Inspection contractors who check district-heating mains need a tethered crawler that drives through a drained steel main and measures the wall from inside. Digging up a street to look at a pipe costs far more than the inspection. The contractor moves between networks with different pipe, so the crew must be able to reset the machine on site with hand tools. It goes in through a window cut in the crown of the pipe, lowered on a hoist.

The pipe is wet, scaled and up to 50 °C, with girth-weld beads inside. A crawler that gets stuck means an excavation after all, so it must come out by its tether even when dead. The operator needs a view ahead and astern, and the place of every reading along the pipe and round it.

The contractor's tether is 12 mm thick and brings 300 V DC, an earth core and one data pair. Ten machines a year are wanted. This is a premium product: reliability counts before price. The maker is a small precision machine shop with no budget for moulds or casting patterns, and two fitters do the assembly.

| Target | Value |
|---|---|
| Pipe bores, reset by hand between jobs | 490 to 620 mm |
| Entry window in the crown | 400 mm wide, 600 mm long |
| Mass, complete | at most 55 kg |
| Steady pull on the tether | at least 500 N |
| Travel speed | at least 4 m/min |
| Weld beads to drive over | 3 mm high |
| Measuring payload, at any clock angle | 3 kg |
| Position along the pipe | steps of 20 mm or finer |
| Recovery pull, straight or 15° upward | 2,500 N |
| Power drawn | at most 300 W |
| Protection | IP67 |

# The design

**What the pipe asks**

Three cases size the machine: pulling 500 N of tether on wet scale, holding 3 kg out at the wall at any angle, and being dragged out dead at 2,500 N. The window limits width and folded height.

**1. Grip: three tracks, braced against the crown**

Two splayed tracks under a 50 kg machine press the wall with 490 / cos 38° = 622 N. Pulling 500 N then needs a friction of 0.80, which wet scale won't give. Ballast breaks the mass limit. So a third track presses on the crown. In the smallest bore it presses with about 420 N, and the wall load becomes 420 + (490 + 420) / cos 38° = 1,575 N. The friction needed falls to 0.32.

**2. Raising the third track: a scissor**

The upper belt must rise from 373 mm folded to 563 mm in a 620 bore. An upright column with 190 mm of stroke won't fit in the 136 mm between the deck and the upper pivots. Two scissors of 360 mm links fold to 100 mm between pivots, lift 200 mm and keep the track level.

- A Tr16x4 screw pushes the carriage. 1,000 N at 9 mm/s is 9 W; at about 40% screw efficiency that takes 22 W from the gearhead of the 30 W motor.
- The screw holds without a brake while thread friction stays above 0.09.
- Two die springs (together 64.6 N/mm, preloaded 7 mm) sit between nut and carriage. A 3 mm bead under all tracks needs 3 / cos 38° + 3 = 6.8 mm of give at the crown. At 1,000 N there are about 8 mm in a 560 bore, but only about 6 in 620. On long legs the driver is therefore limited to 700 N, which leaves about 9 mm.

**3. Tracks with the motor inside the belt**

A motor beside the track would widen the machine. A 42 mm gearmotor lies in a sealed 46 mm tube within the belt loop and turns the sprocket through a 2:1 bevel pair.

- Speed: 4,000 rpm / 80 / 2 = 25 rpm; 18 teeth of 10 mm give 75 mm/s.
- Force: 8 Nm on a 28.65 mm pitch radius is 279 N, or 838 N for three tracks. The belts slide on polyethylene wear strips, which take about 290 N in a 560 bore (60% of a 2,400 N wall load, at a friction of 0.2). About 550 N remain.
- The motor could give 14 Nm; the driver stops at 10 to spare the bevels.
- There is no brake, so a dead crawler's tracks can turn as it is towed.

**4. Fitting the bore by hand**

Each lower track hangs on two legs that pivot and clamp between 30° and 60°; 38° is the normal setting. A second row of holes makes the legs 24 mm longer for 570 to 620 bores. The head's slide is set to a tick for each bore, so that the probes turn about the pipe's axis.

**5. Measuring all round: two probes on a rotor**

A fixed ring for a 620 bore would need π × 620 / 24 = 81 probes. At 110 g each that is 8.9 kg, three times the payload. Two opposed probes on a turning head reach every angle.

- Torque: 3 kg at 310 mm is 9.1 Nm, and the drive is rated 10. A 60:1 worm at about half efficiency asks 0.33 Nm of a 0.65 Nm stepper.
- A slip ring lets the head turn without end. It carries nothing above 24 V; the probes' 250 V is made on the rotor.
- The arms extend 150 mm, from 195 to 345 mm radius. Each holder floats 15 mm on springs and rocks 8.2°, so both its rollers bear.

**6. Coming out dead**

The tether's anchor is pinned to a ball joint on a tow bar between the frame's cheeks. With the load 55 mm from one cheek and 109 from the other, the bar sees about 306 MPa at its nearest screw hole (838 N × 95 mm / 260 mm³), and about 340 at 15°. Stainless 304 would yield, so the bar is 42CrMo4, which must be quenched and tempered. If supply fails, a 400 J buffer gives 40 W for 10 s to draw the probes off the wall.

**7. Power, sensing and leads**

A converter turns 300 V into 48 V for the tracks and the brace; 24 V feeds the rest. A resistor burns what towed motors feed back. Cameras look both ways. An 80 mm trailing wheel with 16 holes gives a count every 15.7 mm. An absolute encoder on the head, with the body's roll from an inertial sensor, places each reading round the pipe. Leads to the lower tracks have slack loops for the splay; the upper track's lead follows the scissor links.

With a stop at 22° the odometer's wheel would reach the bottom of a 570 bore with only 0.1 mm left. A 3 mm bead lifts the crawler by 3 / cos 38° = 3.8 mm. When the crawler rocks on a bead under its centre of mass, by estimate 100 mm behind the sprockets, the wheel rises by 3.8 × 235 / 100 = 9 mm. The slot in the odometer's arm therefore lets the wheel down by 28°, which leaves 14.7 mm. At that stop the spring is still stretched by 16 mm and pulls with 11 N on a lever of 24 mm; this presses the wheel down with 2 N, besides the 3 N of its own weight.

**Making ten a year**

- Milled from solid aluminium: boxes, gear heads, head housing, brace blocks, rails. Pockets have cutter-sized corners.
- Laser-cut, then drilled or milled: deck, cheeks, bulkheads, track plates, skids.
- Turned: shafts, idlers, bearing caps, bushes, rollers, anchor.
- Bought: gearmotors, bevel and worm sets, belts, screws, bearings, seals, connectors, converter, slip ring, probes.

**Assembly and service**

1. Set up the brace's guide and the front plate on the bare deck. Once the carriage runs free, ream the dowel holes of thrust block and front plate through the deck. Take the front plate off again and build the brace drive.
2. Add the wired power box, the open main box, bulkheads, drive boxes and odometer.
3. Fit scissors, rails and upper track, then the front plate on its dowels.
4. Add cheeks, tow bar and head; fit the main boards and shut the box.
5. Hang the lower tracks, then fit rear camera and tether.

Fuses change from below. A belt comes off with one side plate removed and the idler run forward 19 mm; the upper track is unscrewed from its rails first.

**Check against the brief**

The model that follows still lacks one change, given last under the trade-offs: the stop bar in the kit for the window. It holds up the release.

| Target | Verdict |
|---|---|
| Bores 490 to 620 | Met: the upper belt reaches 573 mm, 563 needed |
| Window 400 × 600 | To be tested: 330 mm wide, 360 on long legs, with the arms upright, but the length goes in nose down with little to spare. On the hoist two of the four lifting eyes may have to carry it, 25 kg each against 140 rated upright; their slanting pull must be worked out |
| Mass 55 kg | Not shown yet: about 50 kg by estimate; the parts' masses must be added up and the first machine weighed |
| Pull 500 N | Open: drives give about 550 N at an assumed strip friction of 0.2, but under 500 above 0.23; this friction and the grip to be tested |
| 4 m/min | Met: 4.5 |
| Beads 3 mm | Give met: about 8 mm, 6.8 needed; climbing under full tether pull to be tested |
| Payload 3 kg | Holding met: 9.1 Nm needed with all of it on one side, 10 rated; turning with the probes on the wall to be tested |
| Steps of 20 mm | Met: 15.7 mm, with over 5 mm of the wheel's reach to spare at a bead in a 570 bore |
| Recovery 2,500 N | To be tested: about 340 MPa in the bar, and the folding of a dead brace at the window, see below |
| 300 W | Close, so efficiencies must be measured: with the brace moving only while the tracks stand, three tracks take 144 W and the 24 V rail 96 W through a second converter; (144 + 96 / 0.9) / 0.9 = 279 W at an assumed 90% each |
| IP67 | To be tested through the boxes' valves and ports |
| 50 °C | To be tested, once the heat of converter, drivers and motors in their sealed cases is worked out |
| Ten a year, premium cost | Suits the shop; not costed |

Trade-offs I accept, but for the first two, which stay open, and the last, which names a need that is still missed:

- The brace has no release. If it dies extended, the crawler is dragged out braced, and then stands too tall under the window. There the upper track, 320 + 2 × 33 = 386 mm long, is free of the crown: the crew hang it on the hoist and undo the two shoulder screws between carriage and inner links, and the scissors fold. Reaching those screws through the window is still to be tried; if it can't be done, the brace must get a release that can be reached.
- Motor current alone sets the brace force; nothing measures it. How far the force strays with the screw's friction must be measured before release, as grip and bead give depend on it.
- The screwed joint between rails and upper track would have no reserve at 1,000 N in a 620 bore, by estimate. This is a second reason for the 700 N limit.
- The brace's rollers run on 3 mm aluminium slot walls and may bed in when a bead lifts the sprocket end. The slots are a service check.
- In the larger bores at 38° the lower belts stand on their inner shoulders. Resetting the splay would shift the head's ticks.
- Without power the crawler can roll back on a slope, onto the hands of someone at the window. Before anyone reaches in, under the window too, the tether must be made fast to keep the crawler from rolling ahead, and a stop bar let down across the pipe behind it must catch its lower tracks. On short legs a straight bar, high enough to stop the belts, would first meet the desiccators and the cable finger, which hang behind the tracks' ends. The bar's shape, what holds it in the pipe and the blow that it has to take must be worked out.

design.py (build123d, millimetres) builds the pieces and their assembly, and ends with product, the parts list, where each made piece names the folder of its shop programs. Its other words: bodies: what moves as one, the first standing still; joins: how the copies of a body hold; joints: a tree, each at 0 in the pose drawn; stops: copies that meet at the end of a range; loops: pins that close a linkage; couples: gears, screws, belts and cables; rolls: how it runs on the floor; springs: their two ends; cables: drawn only; order: each copy with the way it comes from, and how far; show: about six seconds of the product at work; along: threaded on before the wire is fixed; yearly: how many are made in a year; spec: the ratings, loads, sizes and flows of such a product; drives: what moves each axis; tools: tool points with their payload; tolerances: datums, sizes and fits that matter, by piece. Part 1 of 6:

FILE: design.py
"""Tethered crawler that measures the walls of heating mains: three tracks, a scissor brace and a turning probe head.

x is to the right, y forward along the pipe, z up; y = 0 lies on the ribs of the rear cover.
"""

import math
from collections import defaultdict
from functools import cache, partial

from build123d import *


RIGHT, LEFT, FORE, AFT, UP, DOWN = (1, 0, 0), (-1, 0, 0), (0, 1, 0), (0, -1, 0), (0, 0, 1), (0, 0, -1)
ORIGIN = (0, 0, 0)
SIDES = {"left": -1, "right": 1}

# Standard parts
PITCH = {3: 0.5, 4: 0.7, 5: 0.8, 6: 1, 8: 1.25, 12: 1.75}
CLEARANCE = {3: 3.4, 4: 4.5, 5: 5.5, 6: 6.6, 8: 9, 12: 13}
CAP_HEAD = {3: 5.5, 4: 7, 5: 8.5, 6: 10, 8: 13}
HEX_KEY = {3: 2.5, 4: 3, 5: 4, 6: 5, 8: 6}
SHOULDER_SCREW = {6: (10, 4.5, 5, 9.5), 8: (13, 5.5, 6, 11), 10: (16, 7, 8, 13)}  # ISO 7379: head, its height, thread, its length
BEARINGS = {"6001": (12, 28, 8), "6900": (10, 22, 6), "6902": (15, 28, 7), "6806": (30, 42, 7), "7001": (12, 28, 8)}
SMALL_BEARINGS = ("6001", "6900", "6902")
PRESS, OVER = 0.02, 0.01  # the hole for a pin, key or bearing is this much under; a ground bearing seat this much over
RACE_PLAY = 0.05  # between a bearing's balls and its outer groove
SLIP = 0.01  # only the turning ring of a bearing is pressed: the standing one slides, with this play (H7 or g6)
CORD, GROOVE_W, GROOVE_DEPTH = 1.5, 2, 1.15  # seal cord and its face groove

# Track unit: x across, y from the idler to the sprocket, z away from the wall
TRACK_LENGTH = 320
BELT_WIDTH, BELT_PITCH, BELT_R, BELT_EDGE, BELT_LAND_R, BELT_TOOTH = 38, 10, 33, 2, 27.75, 2.5  # T10 belt with a smooth rubber tread
SPROCKET_TEETH, SPROCKET_R, FLANGE_R, FLANGE_OUT, FLANGE_EDGE = 18, 27.7, 30, 23.5, 3.5
IDLER_R, CUP_R, CUP_EDGE = 25.2, 25.5, 6
TRACK_INSIDE, BLOCK_HALF = 24, 23.5  # half the room between the side plates; half the blocks' height
PLATE_T, PLATE_HALF, PLATE_LOW, UPPER_PLATE_HALF, OUTER_PLATE_T, OUTER_PLATE_EDGE = 6, 25, 22.5, 26, 8, 6
PLATE_NOSE, UPPER_NOSE, PULL_POCKET, BLIND_DEPTH = (19, 12), (13, 9), 10, 6.3  # how far each nose's flat lies behind the axle, and half its height
AXLE_END, AXLE_TRAVEL, PULL_SCREW_X, LEAD_WAY, LEAD_WAY_Y = 10, (-4, 19), 27, (20, 24, 4), 45  # run forward, the axle lets the belt over the flanges
BEVEL_MODULE, PINION_TEETH, BEVEL_TEETH, BEVEL_FACE, BEVEL_SHIM = 1.25, 15, 30, 7, 0.5
PINION_BACK, PINION_PIN, NEEDLE = 20.5, 43, (23, 35)  # from the sprocket's axis
PINION_WASHER_T = 1.5
SHAFT_D, SHAFT_HEX, KEY = 15, 12, 5
BEARING_IN, BEARING_OUT, BOSS_END, BOSS_R, NECK = 12.5, 19.5, 25.5, 22.5, 13
BEARING_STOP, FLANGE_NOSE = BEARING_OUT + BEVEL_SHIM, PINION_BACK + BEVEL_SHIM + PINION_WASHER_T
CUP_IN, CUP_OUT, CAP_FLANGE, CAP_RELIEF, CAP_THREAD, CAP_PITCH, CAP_DEPTH = 26, 30.5, 3, 2.5, 40, 1, 10.5
GEAR_BLOCK, GEAR_BACK = 33, 48  # the gear head's block, from the sprocket's axis
MOTOR_FLANGE_T, SPIGOT, PLUG_T, PLUG_Y = 8, 8, 12, 74
TUBE_D, TUBE_WALL = 46, 1.5
GEARMOTOR_D, GEARMOTOR_PILOT, GEARMOTOR_BOLTS = 42, 22, 16  # 42 planetary: four M4 on a circle of 32
MOTOR_FLANGE_SCREWS, FLANGE_POCKET = (20, 17), 4.5
PLATE_SCREW_Y = (PLUG_Y + PLUG_T / 2, TRACK_LENGTH - (GEAR_BLOCK + GEAR_BACK) / 2)
PLATE_SCREW_Z = 10
STRIP_SPAN, STRIP_FLAT, STRIP_W, STRIP_FACE, STRIP_BACK = (48, 296), (65, 286), 9, 25, 21  # the wear strips run from wheel to wheel
SKID_SPAN, SKID_T, SKID_H, SKID_SCREW_Y = (54, 263), 6, 6, [70 + 45 * k for k in range(5)]
DOVETAIL_Y, DOVETAIL, TONGUE, STRIP_PLAY, KEEL_RAMP = 228, (8, 3), (6, 3), 0.2, (5, 2)  # length and height of each
SKID_Z = SKID_H / 2 - STRIP_BACK

# Splay
SPLAY, SPLAY_RANGE, TRACK_X, TRACK_Y = 38, (30, 60), 127, 123
TRACK_Z = (BELT_R - BELT_EDGE) * math.cos(math.radians(SPLAY)) + (BELT_WIDTH / 2 - BELT_EDGE) * math.sin(math.radians(SPLAY)) + BELT_EDGE
LEG_LENGTH, LEG_T, LEG_FOOT, LEG_SCREW_Z, LEG_KNEE, EAR_W, SECTOR_R = 98, 10, 35, (41, 53), 64, 24, 36
LEG_LONGER = 24  # in the ears' upper holes the legs are so much longer, for DN 600
EAR_TOP = LEG_KNEE + LEG_LONGER
PIVOT_X = TRACK_X - LEG_LENGTH * math.sin(math.radians(SPLAY))
PIVOT_Z = TRACK_Z + LEG_LENGTH * math.cos(math.radians(SPLAY))
CLAMP_X = PIVOT_X - SECTOR_R * math.sin(math.radians(sum(SPLAY_RANGE) / 2))
CLAMP_Z = PIVOT_Z + SECTOR_R * math.cos(math.radians(sum(SPLAY_RANGE) / 2))
BUSH_D, BUSH_BORE, BUSH_FLANGE, PIVOT_GRIP = 14, 10.2, 2, 12.2
BUSH_END_PLAY = 0.15  # comes off the flange, as a shoulder ISO 7379 is 12 to 12.25 long

# Frame
FRAME_IN, CHEEK_T, FRAME_BOTTOM, DECK_UNDER, DECK_T, FRAME_REAR = 82, 8, 138, 193, 6, 10
FRAME_OUT, DECK_TOP = FRAME_IN + CHEEK_T, DECK_UNDER + DECK_T
BULKHEAD_T, BULKHEAD_Y, WINDOW, WINDOW_X, WINDOW_Z = 12, (158, 378), (38, 24, 8), 42, 171
DECK_WAY, DECK_WAYS = (16, 40, 8), [(-52, 200), (52, 200)]  # ways for cables
LIFTING_EYES = [(s * 71, y) for s in (-1, 1) for y in (250, 430)]  # either side of the centre of mass
LEG_Y = (BULKHEAD_Y[0] + BULKHEAD_T, BULKHEAD_Y[1] - LEG_T)
FRONT_Y, FRONT_T, FRONT_TOP, FRONT_PAD, PAD_SCREW_X, PAD_DOWEL_X = 524, 16, 312, (38, 18, 18), 54, 72
CHEEK_SCREW_Z, DECK_SCREW_X, DECK_EDGE_Y = (150, 180), 64, (110, 270, 470)
TOW_T, TOW_REAR, TOW_BOW, TOW_SCREW_Y, FENDER_X, FENDER_T = 15, -8, 240, (21, 32), (-76, 68), 2
LUG_SEAT, LUG_X, LUG_SCREW_X, LUG_ROOT = 1, (-50, 34), (-41, -13, 19), 3.2
TOW_Z, TAIL_CLIP, CLIP_REACH = FRAME_BOTTOM + TOW_T / 2, (70, -2.5), 11
SPACER_L = 22

# Boxes
BOX_W, BOX_H, BOX_DEPTH, BOX_RIM, BOX_FLOOR, BOX_CHAMFER = 170, 108, 60, 12, 10, 6
COVER_T, RIB_H, RIB_W, RIB_X, RIB_Z = 4, 3, 3.5, (-57.5, -19, 19, 57.5), (-36, 0, 36)
BOX_Z, BOX_FRONT = DECK_TOP + BOX_H / 2, RIB_H + COVER_T + BOX_DEPTH
COVER_SCREWS = [(s * 79.5, (k - 2.5) * 16.4) for s in (-1, 1) for k in range(6)] + [((k - 2.5) * 26.6, s * 49) for s in (-1, 1) for k in range(6)]
BOX_FEET, WIRE_WAY_Y = [(s * 75, y) for s in (-1, 1) for y in (24, 52)], 40
BOX_SOCKETS = [(-1, 30, 272, FORE, 12), (-1, 30, 250, DOWN, 12), (1, 30, 272, FORE, 12), (1, 30, 250, DOWN, 16), (1, 44, 288, UP, 12)]  # side, y, z, the plug's way, thread
JACK_HOLE, SADDLE_AT = (75, 48), (-11, 168)
STEPPER_SOCKET = (-40, 8)  # in the main box's floor
CASE_RIM, CASE_CORNER, CASE_INSET = 6, 14, 4.5  # the small sealed cases
POWER_BOX, POWER_FLOOR, POWER_Y = (136, 126, DECK_UNDER - FRAME_BOTTOM), 12, 77
DRIVE_BOX, DRIVE_FLOOR, DRIVE_X, DRIVE_Y, DRIVE_LID_T = (67, 110, 63), 10, 47.5, 79, 8
DRIVE_BOX_SCREWS, DRIVE_WIRE_Y, DRIVE_SOCKET = [(s * 9, t * 24) for s in (-1, 1) for t in (-1, 1)], 37, (13, 34)
FOOT_CORD, FOOT_CORD_Y = (28, 78, 6), 8  # round a drive box's screws and wire way
BULGE, BULGE_R, BULGE_RELIEF = (6, 8), (28, 14), (26, 1, 5)  # the left box swells outward and aft; its foot is stepped for the cheek and for the power box's screw
PAN_H, PAN_EDGE, PAN_ROOM, PAN_SCREW_SEAT, PAN_PORT = 30, 12, (48, 84, 22), 8, (8, -32)
LID_PORT, DESICCATOR_L, FINGER, FINGER_X, FINGER_SCREW_X = (-15, -35), 30, (9, 67, 3), -4.5, 4
SIDE_BOX, SIDE_FLOOR, SIDE_Y, SIDE_Z, SIDE_LID_T, BUFFER_H = (120, 84, 22), 9, 130, 216, 4, 11
SIDE_FLANGE, SIDE_SEAM, VALVE_PAD, VALVE_WELL, PRY_NOTCH, PRY_X = (3, 4), 0.8, (34, 13, 1), (22, 9, 4), (8, 1.5), 26
BOARD_T, PILLAR_LOW, PILLAR_HIGH, PILLAR_MODEM, BOARD_INSET = 1.6, 8, 22, 25, 5
CONTROLLER, DRIVER, POWER_BOARD, LAMP_BOARD_D = (132, 70), (46, 86), (58, 72), 26
POWER_BOARD_AT, BRICK_AT, BRICK_HOLES, BUFFER_HOLES = (31.5, -14), (-30, -14), (50.8, 48.3), (84, 48)  # half-brick pattern
FUSES, FUSE_H, EARTH_AT, GAP_PAD, GAP_PAD_AT = [(0, 27), (0, 47)], 44, (22, 46), 18, (14.5, -24)
RESISTOR, RESISTOR_AT, RESISTOR_HOLES, RESISTOR_FOOT, POWER_VALVE = (25, 38, 12), (-24, 36), 30, 2, (0, -50)  # SOT-227 case
LEAK_PROBE, MAIN_LEAK, POWER_LEAK, DRIVE_LEAK, WAY_D, WAY_RIM = (16, 10, 2), (36, 27), (-24, -50), (20, 57), 20, 4
CONTROLLER_PLUGS = dict(supply=(-50, -28), stepper=(-27, -30), arms=(9, -30), lamps=(38, -30), modem=(-46, 30), bus=(-32, 30), encoders=(5, 30), odometer=(23, 30), switches=(41, 30), probes=(61, 8), leak=(61, -10))
DRIVER_PLUGS = dict(supply=(0, 37), motor=(-6, 28), hall=(-19, -22), bus=(7, -39))
POWER_PLUGS = dict(inlet=(-23.5, 19), outlet=(-6, -30), resistor=(22, 21), drivers=[(-5, 21), (7, 21), (-5, 10.5), (7, 10.5)])

# Cameras and outside sensors
CAMERA, CAMERA_FLOOR, CAMERA_LID_T, CAMERA_Z = (124, 54, 42), 18, 4, 338
LAMP_X, LAMP_D, LAMP_THREAD, LENS_D, LENS_THREAD = 36.5, 37, 33, 28, 24
GLASS_DEPTH, GLASS_T, LAMP_DEPTH, CAMERA_SOCKET, EYE_DEPTH, BEZEL_LOCK = 5, 3, 14, 28, 13, 3.3
TEST_PORT, SOCKET_FLANGE = (7, 37), (20, 2)
ANGLE, ANGLE_SCREWS = (20, 60, 4), [(-27, 17), (27, 17)]
PYRO_X, PYRO_Z, PYRO_Y, PYRO_L, PYRO_D = 75, 331, -68, 108, 24
HOLDER_Y, HOLDER_T, HOLDER_SCREW_X = 24, 12, (44, 53)
AIR_HOLDER, AIR_Y, AIR_Z, AIR_BORE, AIR_SCREWS = (19, 27, 74), 42, 172, 18.5, [(62, 177.5), (62, 188.5)]
AIR_STEP, AIR_WINDOW, AIR_STEM, AIR_PLUG_L, AIR_PEG = (12, 5), (38, 63, 11), 24, 36, (-5.5, 8)  # the step's depth and drop; the window's sill, lintel and width
ROLLER_X, ROLLER_Z, ROLLER_D, ROLLER_W, ROLLER_EDGE, ROLLER_PIN = 143, 312, 20, 12, 3, 4
FORK_T, FORK_HALF, FORK_TIP, FORK_THROAT, FORK_ARM, FORK_ARM_D, FORK_SHANK = 9, 10.5, 8.5, 11.5, 44, 11, (8, 12)
FORK_SLOPE, FORK_ROLL, FORK_BRACKET_T = 15, 30, 12  # the rollers run the way the crawler goes in, nose down, past the edges of the window
FORK_SCREWS = [(79, 281), (79, 297)]

# Tether anchor and bridle
ANCHOR_X, ANCHOR_Y, ANCHOR_DROOP = -27, -20.5, 10
BALL_SEAT, BALL_W, TONGUE_T, EYE_OUT, NOSE_R, NOSE_ROUND, NOSE_AT = 16, 10, 5.6, 11, 11.5, 9, 13
COLLAR_D, COLLAR_START, COLLAR_END, COLLAR_FLAT, ANCHOR_EXIT, ANCHOR_GROOVES, CONE_START = 42, 100, 122, 20, 21, (42, 52), 60
EAR, EAR_EDGE, EAR_SLOT, EAR_SCREW, LUG_AT, LUG_NECK = (24, 18, 15), 5, (4.5, 7), 12, 105, 28.5  # the slot's width and its floor, and the screw, from the link's pin
EXIT_D, EXIT_DEPTH = 13, 10
CHAIN_WIRE, CHAIN_PITCH, CHAIN_W, EAR_PIN, EAR_SUNK = 3, 26, 12, 4, 3.8  # one link of chain DIN 763
MOUTH, MOUTH_FLOOR, EARTH_SCREW_AT, SHELL_FLANGE, NUT_L, NUT_LOCK_AT = COLLAR_END + 12, COLLAR_END - 5, COLLAR_END - 16, 4, 22, 5.5
BRIDLE_D, BRIDLE_PITCH, BRIDLE_APEX, BRIDLE_END, HOOK_L = 13, 2.2, (-9, 23), 117, 49
EYE_R, EYE_DROP = 6, 14
EYE_AT = (0, EYE_DEPTH - CAMERA[2], CAMERA_Z - CAMERA[1] / 2 - EYE_DROP)
ANCHOR_WAY = Vector(AFT).rotate(Axis.X, ANCHOR_DROOP)
BRIDLE_FALL = Vector(0, ANCHOR_Y, TOW_Z) + ANCHOR_WAY * LUG_AT - Vector(EYE_AT)

# Brace
LINK_L, LINK_T, LINK_R = 360, 10, 12
BRACE_Y, BRACE_Z, UPPER_Y, UPPER_Z, TRACK_RISE = 96, 235, 100, 335, 5  # the upper track's axis lies above the rails' pivots
INNER_X, OUTER_X = 38, 50
CARRIAGE_HALF, PIVOT_HALF = (x - BUSH_FLANGE - 0.1 for x in (INNER_X, OUTER_X))
SPAN = math.sqrt(LINK_L**2 - (UPPER_Z - BRACE_Z) ** 2)
RAIL_W, RAIL_WALL, RAIL_Z, RAIL_Y, RAIL_SOLID = 32, 3, (-11, 17), (80, 462), (190, 268)
RAIL_BACK, RAIL_BACK_Y = 22, 180  # from here forward the rail's back stands higher, and bridges the slot
RAIL_SCREW, RAIL_SCREW_Y, RAIL_SCREW_Z = 6, (197, 261), 8  # two rows, above and below the track's axis
RAIL_GAP, RAIL_CHIN, RAIL_SUNK = 4, (10, 12), 2  # the spacers to the track's plate; the cut corner at the rear; the screws' seats
RAIL_X = TRACK_INSIDE + PLATE_T + RAIL_GAP + RAIL_W / 2
LINK_BOSS, BOSS_BUSH_SUNK, SLOT_ROLLER_D, SLOT_ROLLER_PLAY = 24, 1.2, 14, 0.4
CONDUIT_X, CONDUIT_Y = -46, (110, 146)
CLIP_AT = (CONDUIT_X - CLIP_REACH, 136)
ROD_X, ROD_Z, ROD_SEAT, THRUST_DOWEL_X = 25, -20, 8, 27  # from the lead screw
TIE_Z, SPRING_BORE, NUT_FLATS = 23, 20.5, 32  # one die spring lies above the screw and one below
BRACE_MOTOR_Y, THRUST_Y, THRUST_T, CARRIAGE_T, NUT_PLATE_T = 215, 258, 24, 24, 8
PACK_L, PACK_TRAVEL, SPRING_SEAT = 49, 17, 8
CARRIAGE_Y = BRACE_Y + SPAN - CARRIAGE_T / 2
NUT_PLATE_Y = CARRIAGE_Y + CARRIAGE_T + PACK_L
NUT_TRAVEL = CARRIAGE_Y - THRUST_Y - THRUST_T  # lifts the upper track by 200
BRACE_FEET = {"pivot": (30, BRACE_Y, 6), "motor": (20, BRACE_MOTOR_Y + 5, 5), "thrust": (10, THRUST_Y + THRUST_T / 2, 6)}  # x, y, thread
THRUST_SCREWS, NUT_BOLTS, LEAD, LIMITS, LIMIT_PROUD, LIMIT_GAP = 13.5, 16, 4, [(24, 507), (24, 359)], 2.5, 0.8

# Odometer
ODO_Y, ODO_Z, ODO_ARM, ODO_R, ODO_TAIL, ODO_SPRING, ODO_STOP, ODO_RANGE = 345, 70, 170, 40, 28, 75, 20, (-8, 28)
ODO_T, ODO_SCREW_Z, ODO_HOLES, ODO_HOLE_R, ODO_GAP = 12, (132, 152), 16, 28, 0.7
ODO_SLOPE = math.degrees(math.asin((ODO_Z - ODO_R) / ODO_ARM))

# Head: z forward from its slide, y up
BORES, LARGE_BORES, HEAD_LIFT = range(490, 561, 10), range(570, 621, 10), (-8, 42)  # the slide sets the head on the axis of each of these pipes, on short legs and on long
SLIDE, SLIDE_X, SLIDE_SCREW_Y, SLIDE_KEY, SLIDE_SEAT, SLIDE_PORT = (144, 116, 30), 62, (12, 44), (30, 3), 5.5, (-22, 14.5)
HEAD_Z, HEAD_R, HEAD_T, HEAD_BOTTOM, HEAD_LID_T, HEAD_ROOM = 213, 58, 42, -77, 14, 82
HEAD_SPIGOT, HEAD_BOLT_R, HEAD_LID_SCREWS = 80, 50, [(s * 41, t * 29) for s in (-1, 1) for t in (-1, 1)]
WORM_MODULE, WORM_WHEEL_TEETH, WORM_D, WORM_Z, WORM_CAP_T, WORM_CAP_SCREW = 1.25, 60, 17.5, 29, 6, 25.5
WORM_Y, WORM_LEAD = -(WORM_MODULE * WORM_WHEEL_TEETH + WORM_D) / 2, math.pi * WORM_MODULE
HEAD_SHAFT_D, REAR_BEARING_Z, WHEEL_HUB, ROTOR_Z, ROTOR_T = 30, 11, (21, 39), 65, 8
SHAFT_NUT_THREAD, SHAFT_NUT_T, ENCODER_BORE, SHAFT_BORE, SPIGOT_L = 28, 5, 25, 18, 5
SLIP_RING, SLIP_RING_BOLTS, SLIP_PLATE, SLIP_SCREW_X = (16, 38), 11.5, (75, 32, 3), 34
JUNCTION, JUNCTION_FLOOR, JUNCTION_LEDGE, LEDGE = (*CAMERA[:2], 33), 4, 11, (38, 10.5)  # the ledges' ends and inner edges
PORT_Y, PORT_Z, UPPER_PORT_Z, COAX_THREAD, PULSER, PULSER_HOLES, PULSER_LIFT = 13, 10, 23, 10, (84, 40), (66, 30), 3
ROTOR_SCREWS, ENCODER_SCREW_X, NEMA_17 = [(s * 12, t * 33) for s in (-1, 1) for t in (-1, 1)], 24, 31

# Probe arms: x outward, y across, z forward from the rotor plate
ARM_Y, ARM_Z, ARM_W, ARM_H, ARM_RODS, ARM_STROKE, ARM_LEAD = 50, 36, 24, 64, 16, 150, 2
TAIL_X, CROSSHEAD_X, GUIDE_X, BAR_X, BRIDGE_X = (-112, -102), (-102, -90), (74, 114), (116, 124), (166, 176)
GUIDE_FEET, TAIL_FEET, ARM_SEAT, SPINDLE_BOLTS, HOME_Z = (82, 106), 7, 3, 9, 26
FLOAT_Y, FLOAT_TRAVEL, FLOAT_BUSH_D, FLOAT_BUSH_L, FLOAT_COLLAR, TIE_D, LINER_L = 26, 15, 13, 45, (17, 1), 8, 10
FLAG_AT, FLAG_D, FLAG_L, FLAG_GAP = (26, 14), 6, 30, 0.4  # the steel pins that the arms' switches see
YOKE_X, YOKE_HALF, YOKE_EAR, YOKE_WINDOW, ROCK_X, ROCK = (150, 158), 32.5, (20, 6), (42, 36, 6), 179, 8.2
BRIDGE, BRIDGE_SCREW_Y, SHOE_T, SHOE_WEB, SHOE_HEEL, RUNNER = (64, 52), 22, 18, 6, 4, (13, 0.5)
SHOE_LAND, SHOE_RAMP, EAR_TIP, EAR_POCKET = 2, 22, 5.5, (26, 7.5)  # the ramp in degrees; the pocket's width and its height over the pivot
PROBE_ROLLER, PROBE_FACE, SLEEVE_D, SLEEVE_L, SLEEVE_THREAD, PROBE_D = (187, 24), 195, 30, 45, 28, 24


def polar(r, angle):
    return r * math.cos(math.radians(angle)), r * math.sin(math.radians(angle))


def turn(point, angle):
    c, s = polar(1, angle)
    return point[0] * c - point[1] * s, point[0] * s + point[1] * c


def corners(x, y):
    return [(-x, -y), (x, -y), (x, y), (-x, y)]


def circle_of(r, count, start=0):
    return [polar(r, start + 360 * k / count) for k in range(count)]


def level(spots, z):
    return [(x, y, z) for x, y in spots]


def mirrored(*half):
    """An outline that is symmetric about x = 0, from its right half."""
    return [*half, *((-p[0], *p[1:]) for p in reversed(half))]


def neighbours(points):
    for before, here, after in zip([points[-1], *points], points, [*points[1:], points[0]]):
        at = Vector(here[:2])
        yield at, (Vector(before[:2]) - at).normalized(), (Vector(after[:2]) - at).normalized(), here[2] if len(here) > 2 else 0


def outline(*points):
    """A sketch on XY through (x, y), or (x, y, radius) for a rounded corner."""
    ends, edges = [], []
    for at, back, on, radius in neighbours(points):
        half = math.radians(back.get_angle(on)) / 2
        reach = radius / math.tan(half) if radius else 0
        ends.append((at + back * reach, at + on * reach))
        if radius:
            edges.append(Edge.make_three_point_arc(ends[-1][0], at + (back + on).normalized() * radius * (1 / math.sin(half) - 1), ends[-1][1]))
    edges += [Edge.make_line(a[1], b[0]) for a, b in zip(ends, [*ends[1:], ends[0]]) if (a[1] - b[0]).length > 1e-6]
    return Face(Wire(edges))


def rounded(width, height, radius):
    return outline(*((x, y, radius) for x, y in corners(width / 2, height / 2)))


def half_section(*points):
    """The sketch of a turned piece on XZ through (r, z), or (r, z, chamfer)."""
    path = []
    for at, back, on, chamfer in neighbours(points):
        path += [at + back * chamfer, at + on * chamfer] if chamfer else [at]
    return Face(Wire.make_polygon([(p.X, 0, p.Y) for p in path]))


def round_section(*points):
    """The sketch of a turned piece on XZ through (r, z), or (r, z, radius)."""
    return Plane.XZ * outline(*points)


def bore(spots, way, *wall):
    """Cuts a round hole at each spot of a face that looks along way; wall is (diameter, depth) from the mouth down."""
    closed = [(wall[-1][0] / 2, -wall[-1][1]), (0, -wall[-1][1])] if wall[-1][0] else [(0, -wall[-1][1])]
    cutter = Solid.revolve(half_section((0, -wall[0][1]), *((d / 2, -z) for d, z in wall[:-1]), *closed), 360, Axis.Z)
    with Locations(*(Plane(spot, z_dir=way).location for spot in spots)):
        add(cutter, mode=Mode.SUBTRACT)


def drill(spots, way, d, depth):
    bore(spots, way, (d, 0), (d, depth))


def seat(spots, way, d, depth, lead=0.5):
    bore(spots, way, (d + 2 * lead, 0), (d, lead), (d, depth))


def tap(spots, way, size, depth):
    """A blind thread, drilled three pitches deeper, with the drill's point."""
    core, floor = size - PITCH[size], depth + 3 * PITCH[size]
    bore(spots, way, (size, 0), (size, depth), (core, depth), (core, floor), (0, floor + 0.3 * core))


def countersink(spots, way, size, depth):
    head, hole = 2.24 * size, CLEARANCE[size]
    bore(spots, way, (head, 0), (hole, (head - hole) / 2), (hole, depth))


def counterbore(spots, way, size, sunk, depth):
    head, hole = CAP_HEAD[size] + 0.5, CLEARANCE[size]
    bore(spots, way, (head, 0), (head, sunk), (hole, sunk), (hole, depth))


def cord_groove(width, height, radius, z, y=0):
    """A face groove for seal cord, given by its middle line."""
    outer, inner = (rounded(width + s * GROOVE_W, height + s * GROOVE_W, radius + s * GROOVE_W / 2) for s in (1, -1))
    extrude(Pos(0, y, z) * Face(outer.outer_wire(), [inner.outer_wire()]), GROOVE_DEPTH, dir=DOWN, mode=Mode.SUBTRACT)


def ring_groove(r, face):
    """A face groove for an O-ring, from its inner radius, in a plane that looks out of the piece."""
    add(face.location * Solid.revolve(half_section((r, 0), (r + GROOVE_W, 0), (r + GROOVE_W, -GROOVE_DEPTH), (r, -GROOVE_DEPTH)), 360, Axis.Z), mode=Mode.SUBTRACT)


def turned(*points):
    with BuildPart() as piece:
        revolve(half_section(*points), Axis.Z)
    return piece.part


def ring(inside, outside, length, chamfer=0):
    return turned((inside / 2, 0, chamfer), (outside / 2, 0, chamfer), (outside / 2, length, chamfer), (inside / 2, length, chamfer))


# ---- Track unit

NEEDLE_SEAT = 17.97  # 18 R6, for a drawn cup in aluminium


def make_gear_head():
    """z is the sprocket's axis, x points to the motor."""
    cap_seat = CAP_FLANGE - BOSS_END
    with BuildPart() as head:
        extrude(outline((GEAR_BACK, -BLOCK_HALF), (GEAR_BACK, BLOCK_HALF), (-BLOCK_HALF, BLOCK_HALF, BLOCK_HALF), (-BLOCK_HALF, -BLOCK_HALF, BLOCK_HALF)), NECK, both=True)
        with Locations(((GEAR_BLOCK + GEAR_BACK) / 2, 0)):
            Box(GEAR_BACK - GEAR_BLOCK, 2 * BLOCK_HALF, 2 * TRACK_INSIDE)
        with Locations(*((GEAR_BLOCK, STRIP_BACK + NECK / 2, s * 1.5 * NECK) for s in (-1, 1))):
            Box(GEAR_BACK, NECK, NECK, mode=Mode.SUBTRACT)  # rebates for the wear strips
        revolve(half_section((0, cap_seat), (BOSS_R, cap_seat), (BOSS_R, BOSS_END), (0, BOSS_END)), Axis.Z)
        room, floor, core = BEARING_IN - cap_seat, BEARING_STOP - cap_seat, CAP_THREAD - CAP_PITCH
        bore([(0, 0, cap_seat)], DOWN, (41.5, 0), (40.5, 0.5), (40.5, CAP_RELIEF), (CAP_THREAD, CAP_RELIEF), (CAP_THREAD, CAP_DEPTH), (core, CAP_DEPTH), (core, room), (29, room), (28 + SLIP, room + 0.5), (28 + SLIP, floor))
        seat([(0, 0, BOSS_END)], UP, 24, BOSS_END - BEARING_STOP)
        seat([(GEAR_BACK, 0, 0)], RIGHT, GEARMOTOR_PILOT, GEAR_BACK - 10)
        ring_groove(20.6, Plane((GEAR_BACK, 0, 0), z_dir=RIGHT))
        tap([(GEAR_BACK, y, z) for z, y in corners(*MOTOR_FLANGE_SCREWS)], RIGHT, 4, 10)
        for s in (-1, 1):
            tap([((GEAR_BLOCK + GEAR_BACK) / 2, t * PLATE_SCREW_Z, s * TRACK_INSIDE) for t in (-1, 1)], (0, 0, s), 5, 11.5)
    return head.part


def make_bearing_cap():
    """Screws into the gear head (M40 x 1) and carries its second bearing and seal."""
    floor, end = BOSS_END - BEARING_STOP, BOSS_END - BEARING_IN - 1
    with BuildPart() as cap:
        revolve(half_section((12, 0, 0.5), (BOSS_R, 0, 0.5), (BOSS_R, CAP_FLANGE), (19, CAP_FLANGE), (19, CAP_FLANGE + CAP_RELIEF), (CAP_THREAD / 2, CAP_FLANGE + CAP_RELIEF), (CAP_THREAD / 2, end, 0.7), (14 + SLIP / 2, end, 0.4), (14 + SLIP / 2, floor), (12, floor)), Axis.Z)
        bore(level(circle_of(16.5, 2), 0), DOWN, (3, 0), (3, 1.8))  # for a pin spanner
    return cap.part


def make_output_shaft():
    r, end = (SHAFT_D + OVER) / 2, CUP_OUT - 0.2
    with BuildPart() as shaft:
        revolve(half_section((0, -end), (r, -end, 0.5), (r, 0), (9.5, 0), (9.5, BEARING_IN), (r, BEARING_IN), (r, end, 0.5), (0, end)), Axis.Z)
        for s in (-1, 1):
            with BuildSketch(Plane.XY.offset(s * CUP_IN)):
                Circle(SHAFT_D)
                RegularPolygon((SHAFT_HEX - 0.05) / 2, 6, major_radius=False, mode=Mode.SUBTRACT)
            extrude(amount=s * 6, mode=Mode.SUBTRACT)
            tap([(0, 0, s * end)], (0, 0, s), 4, 10)
        with BuildSketch(Plane((SHAFT_D / 2 - 3, 0, -BEARING_IN / 2), x_dir=UP, z_dir=RIGHT)):
            SlotOverall(12, KEY - PRESS)
        extrude(amount=KEY, mode=Mode.SUBTRACT)
    return shaft.part


def make_sprocket():
    """A cup that overhangs the gear head's boss, as a labyrinth for mud."""
    rim, flange = NECK + 0.5, BELT_WIDTH / 2 + 0.5
    with BuildPart() as sprocket:
        revolve(round_section((0, CUP_IN), (BOSS_R + 0.5, CUP_IN), (BOSS_R + 0.5, rim), (SPROCKET_R, rim), (SPROCKET_R, flange), (FLANGE_R, flange), (FLANGE_R, FLANGE_OUT, FLANGE_EDGE), (CUP_R, FLANGE_OUT), (CUP_R, CUP_OUT, CUP_EDGE), (0, CUP_OUT)), Axis.Z)
        with BuildSketch(Plane.XY.offset(rim)):
            with PolarLocations(0, SPROCKET_TEETH):
                add(outline((SPROCKET_R - 3, -2.4, 1.6), (SPROCKET_R + 1, -3.7), (SPROCKET_R + 1, 3.7), (SPROCKET_R - 3, 2.4, 1.6)))
        extrude(amount=flange - rim, mode=Mode.SUBTRACT)
        with BuildSketch(Plane.XY.offset(CUP_IN)):
            RegularPolygon(SHAFT_HEX / 2, 6, major_radius=False)
        extrude(amount=CUP_OUT - CUP_IN, mode=Mode.SUBTRACT)
    return sprocket.part


def make_sprocket_washer():
    with BuildPart() as washer:
        revolve(half_section((0, 0), (11, 0), (11, 3, 0.5), (0, 3)), Axis.Z)
        countersink([(0, 0, 3)], UP, 4, 3)
    return washer.part


def tube_spigot(z):
    """The wall of a spigot that enters the motor tube, with its O-ring groove."""
    r = TUBE_D / 2 - TUBE_WALL - 0.1
    return [(r, z), (r, z + 2.5), (20.3, z + 2.5), (20.3, z + 2.5 + GROOVE_W), (r, z + 2.5 + GROOVE_W), (r, z + SPIGOT, 0.8)]


def keel_ramp(side, end, way):
    """Ramps the end of a block between the wear strips, so that the belt's teeth find no square face."""
    length, height = KEEL_RAMP
    ramp = outline((side * BLOCK_HALF, end + way * length), (side * BLOCK_HALF, end), (side * (BLOCK_HALF - height), end))
    extrude(Plane.YZ * ramp, TRACK_INSIDE, both=True, mode=Mode.SUBTRACT)


def make_motor_flange():
    """Its nose centres it in the gear head, holds the pinion's needle bearing against a shoulder and takes the pinion's thrust."""
    top, pilot, nose = MOTOR_FLANGE_T + SPIGOT, GEARMOTOR_PILOT / 2, FLANGE_NOSE - GEAR_BACK
    (x, y), head = MOTOR_FLANGE_SCREWS, CAP_HEAD[4] + 0.5
    with BuildPart() as flange:
        extrude(outline(*mirrored((NECK, -BLOCK_HALF), (NECK, -STRIP_BACK), (TRACK_INSIDE, -STRIP_BACK), (TRACK_INSIDE, BLOCK_HALF, 3))), MOTOR_FLANGE_T, dir=UP)
        keel_ramp(-1, MOTOR_FLANGE_T, -1)
        for spot in corners(x + head / 2, y + head / 2):
            extrude(Pos(*spot, MOTOR_FLANGE_T) * rounded(2 * head, 2 * head, head / 2), FLANGE_POCKET, dir=DOWN, mode=Mode.SUBTRACT)
        revolve(half_section((0, nose), (pilot - 0.02, nose, 0.5), (pilot - 0.02, 0), (pilot, 1), *tube_spigot(MOTOR_FLANGE_T), (0, top)), Axis.Z)
        bore([(0, 0, top)], UP, (2 * pilot + 1, 0), (2 * pilot, 0.5), (2 * pilot, 2.5), (14, 2.5), (14, top - nose))
        seat([(0, 0, nose)], DOWN, NEEDLE_SEAT, NEEDLE[1] - FLANGE_NOSE)
        drill([(pilot, 0, PINION_PIN - GEAR_BACK)], RIGHT, 4, 2 * pilot)  # lets the pinion's cross pin and its punch in
        counterbore(level(circle_of(GEARMOTOR_BOLTS, 4), 0), DOWN, 4, 4.5, top)
        drill(level(corners(x, y), 0), DOWN, CLEARANCE[4], MOTOR_FLANGE_T)
    return flange.part


PLUG_REBATES = (TRACK_INSIDE - SKID_T - STRIP_PLAY, TRACK_INSIDE - STRIP_W - STRIP_PLAY)


def make_end_plug():
    """The skids and their wear strips lie in its rebates."""
    (skid, strip), floor = PLUG_REBATES, STRIP_BACK - SKID_H - STRIP_PLAY
    with BuildPart() as plug:
        extrude(outline(*mirrored((TRACK_INSIDE, -BLOCK_HALF, 3), (TRACK_INSIDE, floor), (skid, floor), (skid, STRIP_BACK), (strip, STRIP_BACK), (strip, BLOCK_HALF))), PLUG_T, dir=UP)
        keel_ramp(1, 0, 1)
        keel_ramp(1, PLUG_T, -1)
        revolve(half_section((0, PLUG_T), *tube_spigot(PLUG_T), (17, PLUG_T + SPIGOT), (17, PLUG_T + 0.5), (0, PLUG_T + 0.5)), Axis.Z)
        drill([ORIGIN], DOWN, 12, PLUG_T + 0.5)  # M12 x 1.5 for the gland
        for s in (-1, 1):
            tap([(s * TRACK_INSIDE, t * PLATE_SCREW_Z, PLUG_T / 2) for t in (-1, 1)], (s, 0, 0), 5, 11.5)
    return plug.part


TUBE_L = TRACK_LENGTH - GEAR_BACK - MOTOR_FLANGE_T - PLUG_Y - PLUG_T - 1


def make_motor_tube():
    """Bored for the O-rings, with a lead-in of 20 degrees at each end."""
    r, lead = TUBE_D / 2 - TUBE_WALL, 1.6
    mouth = r + lead * math.tan(math.radians(20))
    return turned((mouth, 0), (TUBE_D / 2, 0, 0.2), (TUBE_D / 2, TUBE_L, 0.2), (mouth, TUBE_L), (r, TUBE_L - lead), (r, lead))


EAR_Y = [y + LEG_T / 2 - TRACK_Y for y in LEG_Y]
PLATE_END = TRACK_LENGTH - GEAR_BLOCK
PLATE_SCREWS = [(y, s * PLATE_SCREW_Z) for y in PLATE_SCREW_Y for s in (-1, 1)]
EAR_SCREWS = [(y, z + longer) for y in EAR_Y for longer in (0, LEG_LONGER) for z in LEG_SCREW_Z]
EARS = [(y + s * EAR_W / 2, z, r) for y in reversed(EAR_Y) for s, z, r in ((1, PLATE_HALF, 6), (1, EAR_TOP, 10), (-1, EAR_TOP, 10), (-1, PLATE_HALF, 6))]


def axle_slot():
    SlotCenterPoint((sum(AXLE_TRAVEL) / 2, 0), (AXLE_TRAVEL[1], 0), AXLE_END + 0.3)


def side_plate(low, half, nose, shoulder, window, ears):
    """x runs from the idler to the sprocket; the nose tapers from the shoulder on, and has a flat for the screw that pulls the axle."""
    reach, tip = nose
    extrude(outline((PLATE_END, -low, 3), (PLATE_END, half, 3), *ears, (shoulder, half, 20), (-reach, tip, 8), (-reach, -tip, 8), (shoulder, -low, 20)), PLATE_T, dir=UP)
    with BuildSketch() as openings:
        axle_slot()
        with Locations((LEAD_WAY_Y, 0)):
            RectangleRounded(LEAD_WAY[0], window, LEAD_WAY[2])
    extrude(openings.sketch, PLATE_T, mode=Mode.SUBTRACT)
    drill([(-reach, 0, PULL_SCREW_X - TRACK_INSIDE)], LEFT, CLEARANCE[3], reach)


def make_side_plate():
    """The inner plate of a lower track; the motor's lead leaves by its window."""
    with BuildPart() as plate:
        side_plate(PLATE_LOW, PLATE_HALF, PLATE_NOSE, -4, LEAD_WAY[1], EARS)
        drill(level(PLATE_SCREWS + EAR_SCREWS, PLATE_T), UP, CLEARANCE[5], PLATE_T)
        drill([(y, SKID_Z, PLATE_T) for y in SKID_SCREW_Y], UP, CLEARANCE[3], PLATE_T)
    return plate.part


def outer_plate_outline():
    half = PLATE_HALF
    return outline((PLATE_END, -half, 8), (PLATE_END, half, 8), *EARS, (-half, half, half), (-half, -half, half))


def make_right_outer_plate():
    """Shut and rounded toward the pipe's wall, with sunk screws: the axle's slot and the pocket of its pull screw are milled from inside."""
    t, seat_at = OUTER_PLATE_T, -PLATE_NOSE[0]
    with BuildPart() as plate:
        extrude(outer_plate_outline(), t, dir=UP)
        fillet(plate.faces().sort_by(Axis.Z)[-1].edges(), OUTER_PLATE_EDGE)
        with BuildSketch():
            axle_slot()
            with Locations((seat_at - PULL_POCKET / 2, 0)):
                RectangleRounded(PULL_POCKET, PULL_POCKET, 2.2)
        extrude(amount=BLIND_DEPTH, mode=Mode.SUBTRACT)
        drill([(seat_at, 0, PULL_SCREW_X - TRACK_INSIDE)], LEFT, CLEARANCE[3], -seat_at)
        countersink(level(PLATE_SCREWS + EAR_SCREWS, t), UP, 5, t)
        bore([(y, SKID_Z, t) for y in SKID_SCREW_Y], UP, (6.5, 0), (6.5, t - PLATE_T), (CLEARANCE[3], t - PLATE_T), (CLEARANCE[3], t))
    return plate.part


def make_left_outer_plate():
    with BuildPart() as plate:
        add(make_right_outer_plate())
        mirror(about=Plane.XZ, mode=Mode.REPLACE)
    return plate.part


def make_upper_side_plate():
    t = PLATE_T
    with BuildPart() as plate:
        side_plate(UPPER_PLATE_HALF, UPPER_PLATE_HALF, UPPER_NOSE, 30, 41, [])
        drill(level(PLATE_SCREWS, t), UP, CLEARANCE[5], t)
        drill([(y, s * SKID_Z, t) for y in SKID_SCREW_Y for s in (-1, 1)], UP, CLEARANCE[3], t)
        drill([(y - UPPER_Y, s * RAIL_SCREW_Z, t) for y in RAIL_SCREW_Y for s in (-1, 1)], UP, RAIL_SCREW, t)  # one plate serves both sides
    return plate.part


def strip_seat(play):
    """The line on which a wear strip lies against its skid, from the tongue at the idler's end to the dovetail."""
    neck, height, root = DOVETAIL[0] / 2 + 1.5 * play, DOVETAIL[1] + play, SKID_SPAN[0] + TONGUE[0]
    dovetail = [(-neck, 0, 1.3), (-neck - height, height, 0.4), (neck + height, height, 0.4), (neck, 0, 1.3)]
    return [(root, SKID_H - TONGUE[1] - STRIP_BACK), (root + TONGUE[0], -STRIP_BACK, 4), *((DOVETAIL_Y + y, z - STRIP_BACK, r) for y, z, r in dovetail)]


def make_skid():
    """Backs a wear strip."""
    (start, end), top = SKID_SPAN, SKID_H - STRIP_BACK
    with BuildPart() as skid:
        extrude(outline((start, top, 1), (start, top - TONGUE[1], 1), *strip_seat(STRIP_PLAY), (end, -STRIP_BACK, 1), (end, top, 1)), SKID_T, dir=UP)
        drill([(y, SKID_Z, SKID_T) for y in SKID_SCREW_Y], UP, 3, SKID_T)
    return skid.part


def make_wear_strip():
    """The belt's teeth slide on it. Its dovetail takes the drag, and its nose hooks over the skid's tongue with room to grow in the heat."""
    (start, end), (flat_start, flat_end), heel = STRIP_SPAN, STRIP_FLAT, TRACK_LENGTH - GEAR_BLOCK + 1
    top, throat, lip = SKID_H - STRIP_BACK + STRIP_PLAY, SKID_SPAN[0] - 2, SKID_SPAN[0] + 4
    nose = [(start, -STRIP_BACK, 1), (start, top + 2.5, 1), (lip, top + 2.5, 0.5), (lip, top, 0.5), (throat, top, 1.3), (throat, SKID_H - TONGUE[1] - STRIP_BACK, 1.3)]
    toe = [(heel, -STRIP_BACK, 1.3), (heel, 3.5 - STRIP_BACK, 0.5), (end - 2.5, 3.5 - STRIP_BACK, 0.5), (end, -STRIP_BACK, 0.5)]
    with BuildPart() as strip:
        extrude(outline(*nose, *strip_seat(0), *toe, (flat_end, -STRIP_FACE, 10), (flat_start, -STRIP_FACE, 10)), STRIP_W, dir=UP)
    return strip.part


IDLER_SEAT, IDLER_COLLAR = 10.5, 10.45  # the axle's collar floats between the inner rings


def make_idler():
    flange, race = BELT_WIDTH / 2 + 0.5, 14 - PRESS / 2
    half = [(12, IDLER_SEAT), (race, IDLER_SEAT), (race, FLANGE_OUT - 0.5), (race + 0.5, FLANGE_OUT), (FLANGE_R, FLANGE_OUT, FLANGE_EDGE), (FLANGE_R, flange), (IDLER_R, flange)]
    with BuildPart() as idler:
        revolve(round_section(*half, *((p[0], -p[1], *p[2:]) for p in reversed(half))), Axis.Z)
    return idler.part


def make_idler_axle():
    end, step = TRACK_INSIDE + PLATE_T, TRACK_INSIDE - 0.1
    half = [(8, IDLER_COLLAR), (6 - SLIP / 2, IDLER_COLLAR), (6 - SLIP / 2, step, 0.4), (AXLE_END / 2, step), (AXLE_END / 2, end, 0.4), (0, end)]
    with BuildPart() as axle:
        revolve(half_section(*half, *((p[0], -p[1], *p[2:]) for p in reversed(half))), Axis.Z)
        drill([(AXLE_END / 2, 0, s * PULL_SCREW_X) for s in (-1, 1)], RIGHT, 3, AXLE_END)
    return axle.part


def make_leg():
    """The pivot is the origin; the ends of the curved slot stop the splay."""
    foot, knee, sweep_by = LEG_FOOT - LEG_LENGTH, LEG_KNEE - LEG_LENGTH, SPLAY_RANGE[1] - SPLAY_RANGE[0]
    with BuildPart() as leg:
        extrude(outline(*mirrored((TRACK_INSIDE, foot, 1), (TRACK_INSIDE, knee, 4), (16, -10, 10), (19, SECTOR_R + 10, 10))), LEG_T, dir=UP)
        with BuildSketch():
            SlotArc(Edge.make_three_point_arc(*(polar(SECTOR_R, 90 + k * (sweep_by / 2 - 0.35)) for k in (-1, 0, 1))), 8.5)
        extrude(amount=LEG_T, mode=Mode.SUBTRACT)
        drill([(0, 0, LEG_T)], UP, BUSH_D, LEG_T)
        for s in (-1, 1):
            tap([(s * TRACK_INSIDE, z - LEG_LENGTH, LEG_T / 2) for z in LEG_SCREW_Z], (s, 0, 0), 5, 11.5)
    return leg.part

def make_pivot_bush():
    """Its bore closes as it is pressed in, and further when hot and wet, and still runs free on a pin of 10."""
    r, flange = BUSH_D / 2 + 0.04, BUSH_FLANGE - BUSH_END_PLAY
    return turned((BUSH_BORE / 2, flange, 0.3), (9, flange), (9, 0), (r, 0), (r, -LINK_T, 0.5), (BUSH_BORE / 2, -LINK_T))


# ---- Frame

def case_screws(size):
    return corners(size[0] / 2 - CASE_INSET, size[1] / 2 - CASE_INSET)


SIDE_BOX_FEET = [(SIDE_Y + x, SIDE_Z + y) for x, y in case_screws(SIDE_BOX)[:2]]
CHEEK_SCREWS = [(y, z) for y in (*(y + BULKHEAD_T / 2 for y in BULKHEAD_Y), FRONT_Y + FRONT_T / 2) for z in CHEEK_SCREW_Z]
BULKHEAD_SCREWS = [(s * DECK_SCREW_X, y + BULKHEAD_T / 2) for s in (-1, 1) for y in BULKHEAD_Y]
PAD_Y = FRONT_Y - FRONT_PAD[2] / 2
PAD_SCREWS, PAD_DOWELS, THRUST_DOWELS = ([(-x, y), (x, y)] for x, y in ((PAD_SCREW_X, PAD_Y), (PAD_DOWEL_X, PAD_Y), (THRUST_DOWEL_X, THRUST_Y + THRUST_T / 2)))
POWER_SCREWS = [(x, POWER_Y + y) for x, y in case_screws(POWER_BOX)]


def cheek():
    end = FRONT_Y + FRONT_T
    extrude(outline((FRAME_REAR, FRAME_BOTTOM, 1), (end, FRAME_BOTTOM, 3), (end, DECK_UNDER, 3), (FRAME_REAR, DECK_UNDER, 1)), CHEEK_T, dir=UP)
    drill(level(CHEEK_SCREWS, CHEEK_T), UP, CLEARANCE[6], CHEEK_T)
    drill([(y, TOW_Z, CHEEK_T) for y in TOW_SCREW_Y], UP, CLEARANCE[5], CHEEK_T)
    tap([(y, DECK_UNDER, CHEEK_T / 2) for y in DECK_EDGE_Y], FORE, 4, 11.5)


def make_left_cheek():
    with BuildPart() as plate:
        cheek()
        drill(level(AIR_SCREWS, CHEEK_T), UP, 4, CHEEK_T)
    return plate.part


def make_right_cheek():
    with BuildPart() as plate:
        cheek()
        drill(level(SIDE_BOX_FEET, CHEEK_T), UP, 4, CHEEK_T)
    return plate.part


def make_deck():
    with BuildPart() as deck:
        extrude(outline(*mirrored((FRAME_OUT, FRAME_REAR, 2), (FRAME_OUT, FRONT_Y, 2))), DECK_T, dir=UP)
        with BuildSketch():
            with Locations(*DECK_WAYS):
                SlotOverall(DECK_WAY[1], DECK_WAY[0], rotation=90)
        extrude(amount=DECK_T, mode=Mode.SUBTRACT)
        drill([(0, WIRE_WAY_Y, DECK_T)], UP, WAY_D, DECK_T)
        drill(level(BOX_FEET + BULKHEAD_SCREWS + PAD_SCREWS, DECK_T), UP, CLEARANCE[5], DECK_T)
        drill(level(PAD_DOWELS, DECK_T), UP, 5 + OVER, DECK_T)  # the dowels set both ends of the brace's guide in line
        drill(level(THRUST_DOWELS, DECK_T), UP, 4 + OVER, DECK_T)
        drill(level(LIFTING_EYES, DECK_T), UP, 8.5, DECK_T)
        drill([(s * (FRAME_IN + CHEEK_T / 2), y, DECK_T) for s in (-1, 1) for y in DECK_EDGE_Y], UP, CLEARANCE[4], DECK_T)
        drill(level(POWER_SCREWS[:2], DECK_T), UP, 4, DECK_T)
        countersink(level(POWER_SCREWS[2:], DECK_T), UP, 4, DECK_T)
        for x, y, size in BRACE_FEET.values():
            drill([(-x, y, DECK_T), (x, y, DECK_T)], UP, CLEARANCE[size], DECK_T)
        drill(level(LIMITS, DECK_T), UP, 8, DECK_T)  # M8 x 1
    return deck.part


def make_bulkhead():
    t = BULKHEAD_T
    with BuildPart() as bulkhead:
        extrude(outline(*mirrored((44, 122, 10), (58, PIVOT_Z - 14, 8), (FRAME_IN, PIVOT_Z - 14, 13), (FRAME_IN, DECK_UNDER))), t, dir=UP)
        with BuildSketch():
            with Locations((-WINDOW_X, WINDOW_Z), (WINDOW_X, WINDOW_Z)):
                RectangleRounded(*WINDOW)
        extrude(amount=t, mode=Mode.SUBTRACT)
        drill([(s * x, z, t) for s in (-1, 1) for x, z in ((PIVOT_X, PIVOT_Z), (CLAMP_X, CLAMP_Z))], UP, 8, t)
        drill([(0, z, t) for z in ODO_SCREW_Z], UP, CLEARANCE[5], t)
        for s in (-1, 1):
            tap([(s * FRAME_IN, z, t / 2) for z in CHEEK_SCREW_Z], (s, 0, 0), 6, 10)
            tap([(s * DECK_SCREW_X, DECK_UNDER, t / 2)], FORE, 5, 7.5)
    return bulkhead.part


def pipe_axis(bore_d, longer=0):
    """The height of a pipe's axis when the lower belts stand in it on their shoulders."""
    edges = [turn((s * (BELT_WIDTH / 2 - BELT_EDGE), BELT_EDGE - BELT_R - longer), SPLAY) for s in (-1, 1)]
    return min(TRACK_Z + z + math.sqrt((bore_d / 2 - BELT_EDGE) ** 2 - (TRACK_X + x) ** 2) for x, z in edges)


def dowel_hole(spots, way, d, depth):
    """Blind, reamed for a press fit."""
    pilot = d - 0.2
    bore(spots, way, (d - PRESS, 0), (d - PRESS, depth), (pilot, depth), (pilot, depth + 1), (0, depth + 1 + 0.3 * pilot))


def make_front_plate():
    """y is the height above the floor. The head's slide is keyed in its groove, and its lower edge is read against a tick for each bore."""
    t, (pad_w, pad_h, pad_l) = FRONT_T, FRONT_PAD
    low, high = (HEAD_Z + y + lift for y, lift in zip(SLIDE_SCREW_Y, HEAD_LIFT))
    with BuildPart() as plate:
        extrude(outline(*mirrored((FRAME_IN, FRAME_BOTTOM, 2), (FRAME_IN, FRONT_TOP, 15))), t, dir=UP)
        with Locations(*((s * (FRAME_IN - pad_w / 2), DECK_UNDER - pad_h / 2, -pad_l / 2) for s in (-1, 1))):
            Box(pad_w, pad_h, pad_l)
        with Locations((0, HEAD_Z, t)):
            Box(SLIDE_KEY[0], 2 * FRONT_TOP, 2 * SLIDE_KEY[1], mode=Mode.SUBTRACT)
        with BuildSketch():
            with Locations(*((s * SLIDE_X, (low + high) / 2) for s in (-1, 1))):
                SlotCenterToCenter(high - low - 0.4, 8.5, rotation=90)
        extrude(amount=t, mode=Mode.SUBTRACT)
        with BuildSketch(Plane.XY.offset(t)):
            for s, bores, longer in ((-1, BORES, 0), (1, LARGE_BORES, LEG_LONGER)):
                with Locations(*((s * (SLIDE[0] / 2 + FRAME_IN) / 2, round(pipe_axis(bore_d, longer), 1) - SLIDE[1] / 2) for bore_d in bores)):
                    SlotOverall(8, 2)
        extrude(amount=-0.5, mode=Mode.SUBTRACT)
        seat([(0, BRACE_Z, 0)], DOWN, BUSH_D, t)
        seat([(s * ROD_X, BRACE_Z + ROD_Z, 0) for s in (-1, 1)], DOWN, 12, ROD_SEAT)
        tap([(x, DECK_UNDER, y - FRONT_Y) for x, y in PAD_SCREWS], FORE, 5, 11.5)
        drill([(x, DECK_UNDER, y - FRONT_Y) for x, y in PAD_DOWELS], FORE, 5 - PRESS, pad_h)
        for s in (-1, 1):
            tap([(s * FRAME_IN, z, t / 2) for z in CHEEK_SCREW_Z], (s, 0, 0), 6, 10)
    return plate.part


def bow(x, inset=0):
    """The y of the tow bar's bowed edge."""
    return TOW_REAR + TOW_BOW - math.sqrt((TOW_BOW - inset) ** 2 - x**2)


def bow_disc(inset=0):
    return Pos(0, TOW_REAR + TOW_BOW) * Face(Wire.make_circle(TOW_BOW - inset))


def make_tow_bar():
    """A bowed cross bar; its fenders and the lug's plate are let in flush."""
    clear, end, inner = POWER_Y - POWER_BOX[1] / 2 - 0.5, TOW_SCREW_Y[1] + 7, FRAME_IN - 8
    with BuildPart() as bar:
        with BuildSketch(mode=Mode.PRIVATE) as recess:
            add(outline((FENDER_X[0], 2 * TOW_REAR), (FENDER_X[1], 2 * TOW_REAR), (FENDER_X[1], clear), (FENDER_X[0], clear)))
            add(bow_disc(FENDER_T), mode=Mode.SUBTRACT)
        with BuildSketch():
            add(outline(*mirrored((FRAME_IN, 2 * TOW_REAR), (FRAME_IN, end, 2), (inner, end, 2), (inner, clear, 4))))
            add(bow_disc(), mode=Mode.INTERSECT)
            add(recess.sketch, mode=Mode.SUBTRACT)
        extrude(amount=TOW_T, dir=UP)
        with BuildSketch(Plane((sum(LUG_X) / 2, LUG_SEAT, TOW_T / 2), x_dir=RIGHT, z_dir=AFT)):
            Rectangle(length_of(LUG_X) + 0.6, TOW_T)
        extrude(amount=LUG_SEAT - TOW_REAR, mode=Mode.SUBTRACT)
        drill([(x, LUG_SEAT, TOW_T / 2) for x in LUG_SCREW_X], AFT, 5, clear - LUG_SEAT)
        for s in (-1, 1):
            drill([(s * FRAME_IN, y, TOW_T / 2) for y in TOW_SCREW_Y], (s, 0, 0), 5, FRAME_IN - inner + 1)
        tap([(TAIL_CLIP[0], TAIL_CLIP[1] + CLIP_REACH, 0)], DOWN, 3, 4.5)
    return bar.part


def lug_plate_outline(over=0):
    """Seen from behind, about the bar's middle height."""
    return Plane.XZ * Pos(sum(LUG_X) / 2, 0) * rounded(length_of(LUG_X) + 2 * over, TOW_T + 2 * over, TOW_T / 2 + over - 0.5)


LUG_HEADS = [(x, round(bow(abs(x) + 5.6), 1), 0) for x in LUG_SCREW_X]  # sunk until each head's outer rim is flush


def make_tow_lug():
    """A plate that follows the bar's bow, with an upright eye for the anchor's ball; z = 0 is the bar's middle."""
    (left, right), tip, half = (ANCHOR_X + s * TONGUE_T / 2 for s in (-1, 1)), ANCHOR_Y - EYE_OUT, TOW_T / 2
    with BuildPart() as lug:
        with BuildSketch() as plan:
            add(outline((LUG_X[0], tip), (LUG_X[1], tip), (LUG_X[1], LUG_SEAT), (LUG_X[0], LUG_SEAT)))
            add(bow_disc(), mode=Mode.INTERSECT)
            add(outline((left, ANCHOR_Y), (right, ANCHOR_Y), (right, 0), (left, 0)))
            fillet([v for v in plan.vertices() if abs(v.X - ANCHOR_X) < TONGUE_T and abs(v.Y - bow(v.X)) < 0.01], LUG_ROOT)
        extrude(amount=half, both=True)
        extrude(lug_plate_outline(), 2 * tip, both=True, mode=Mode.INTERSECT)
        with BuildSketch(Plane.YZ.offset(ANCHOR_X)) as eye:
            with Locations((ANCHOR_Y, 0)):
                Circle(EYE_OUT)
            add(outline((ANCHOR_Y, -half), (0, -half), (0, half), (ANCHOR_Y, half)))
            fillet([v for v in eye.vertices() if abs(abs(v.Y) - half) < 0.01 and v.X < -1], LUG_ROOT)
        extrude(amount=TONGUE_T / 2, both=True)
        seat([(left, ANCHOR_Y, 0)], LEFT, BALL_SEAT - PRESS, TONGUE_T, lead=0.3)
        bore(LUG_HEADS, AFT, (17.2, -3), (CLEARANCE[5], 2.85), (CLEARANCE[5], LUG_SEAT - TOW_REAR))  # countersunk for M5
    return lug.part


def make_spacer():
    return ring(CLEARANCE[4], 10, SPACER_L)


# ---- Boxes: each is built with its floor on z = 0 and its opening up

def board_holes(size, at=(0, 0)):
    return [(at[0] + x, at[1] + y) for x, y in corners(size[0] / 2 - BOARD_INSET, size[1] / 2 - BOARD_INSET)]


BOX_OUTLINE = mirrored((BOX_W / 2 - BOX_CHAMFER, -BOX_H / 2), (BOX_W / 2, BOX_CHAMFER - BOX_H / 2), (BOX_W / 2, BOX_H / 2 - BOX_CHAMFER), (BOX_W / 2 - BOX_CHAMFER, BOX_H / 2))
BOX_CORD = (BOX_W - 2 * BOX_RIM + 5, BOX_H - 2 * BOX_RIM + 5, 10.5)
HOLDER_SCREWS = [(x, HOLDER_Y + HOLDER_T / 2) for x in HOLDER_SCREW_X]


def make_main_box():
    with BuildPart() as box:
        extrude(outline(*BOX_OUTLINE), BOX_DEPTH, dir=UP)
        extrude(Pos(0, 0, BOX_FLOOR) * rounded(BOX_W - 2 * BOX_RIM, BOX_H - 2 * BOX_RIM, 8), BOX_DEPTH, dir=UP, mode=Mode.SUBTRACT)
        cord_groove(*BOX_CORD, BOX_DEPTH)
        tap(level(COVER_SCREWS, BOX_DEPTH), UP, 3, 7)
        tap(level(board_holes(CONTROLLER), BOX_FLOOR), UP, 3, 6.5)
        tap([(s * x, z - BOX_Z, 0) for s in (-1, 1) for x, z in FORK_SCREWS], DOWN, 5, 10.5)
        tap([(x, -BOX_H / 2, BOX_FRONT - y) for x, y in BOX_FEET], AFT, 5, 11.5)
        bore([(0, -BOX_H / 2, BOX_FRONT - WIRE_WAY_Y)], AFT, (25, 0), (25, GROOVE_DEPTH), (WAY_D, GROOVE_DEPTH), (WAY_D, BOX_RIM))
        tap([(x, BOX_H / 2, BOX_FRONT - y) for x, y in ANGLE_SCREWS + HOLDER_SCREWS], FORE, 4, 7.5)
        for s, y, z, _, size in BOX_SOCKETS:
            drill([(s * BOX_W / 2, z - BOX_Z, BOX_FRONT - y)], (s, 0, 0), size, BOX_RIM + 6)  # pitch 1
        drill([(*STEPPER_SOCKET, 0)], DOWN, 12, BOX_FLOOR)
    return box.part
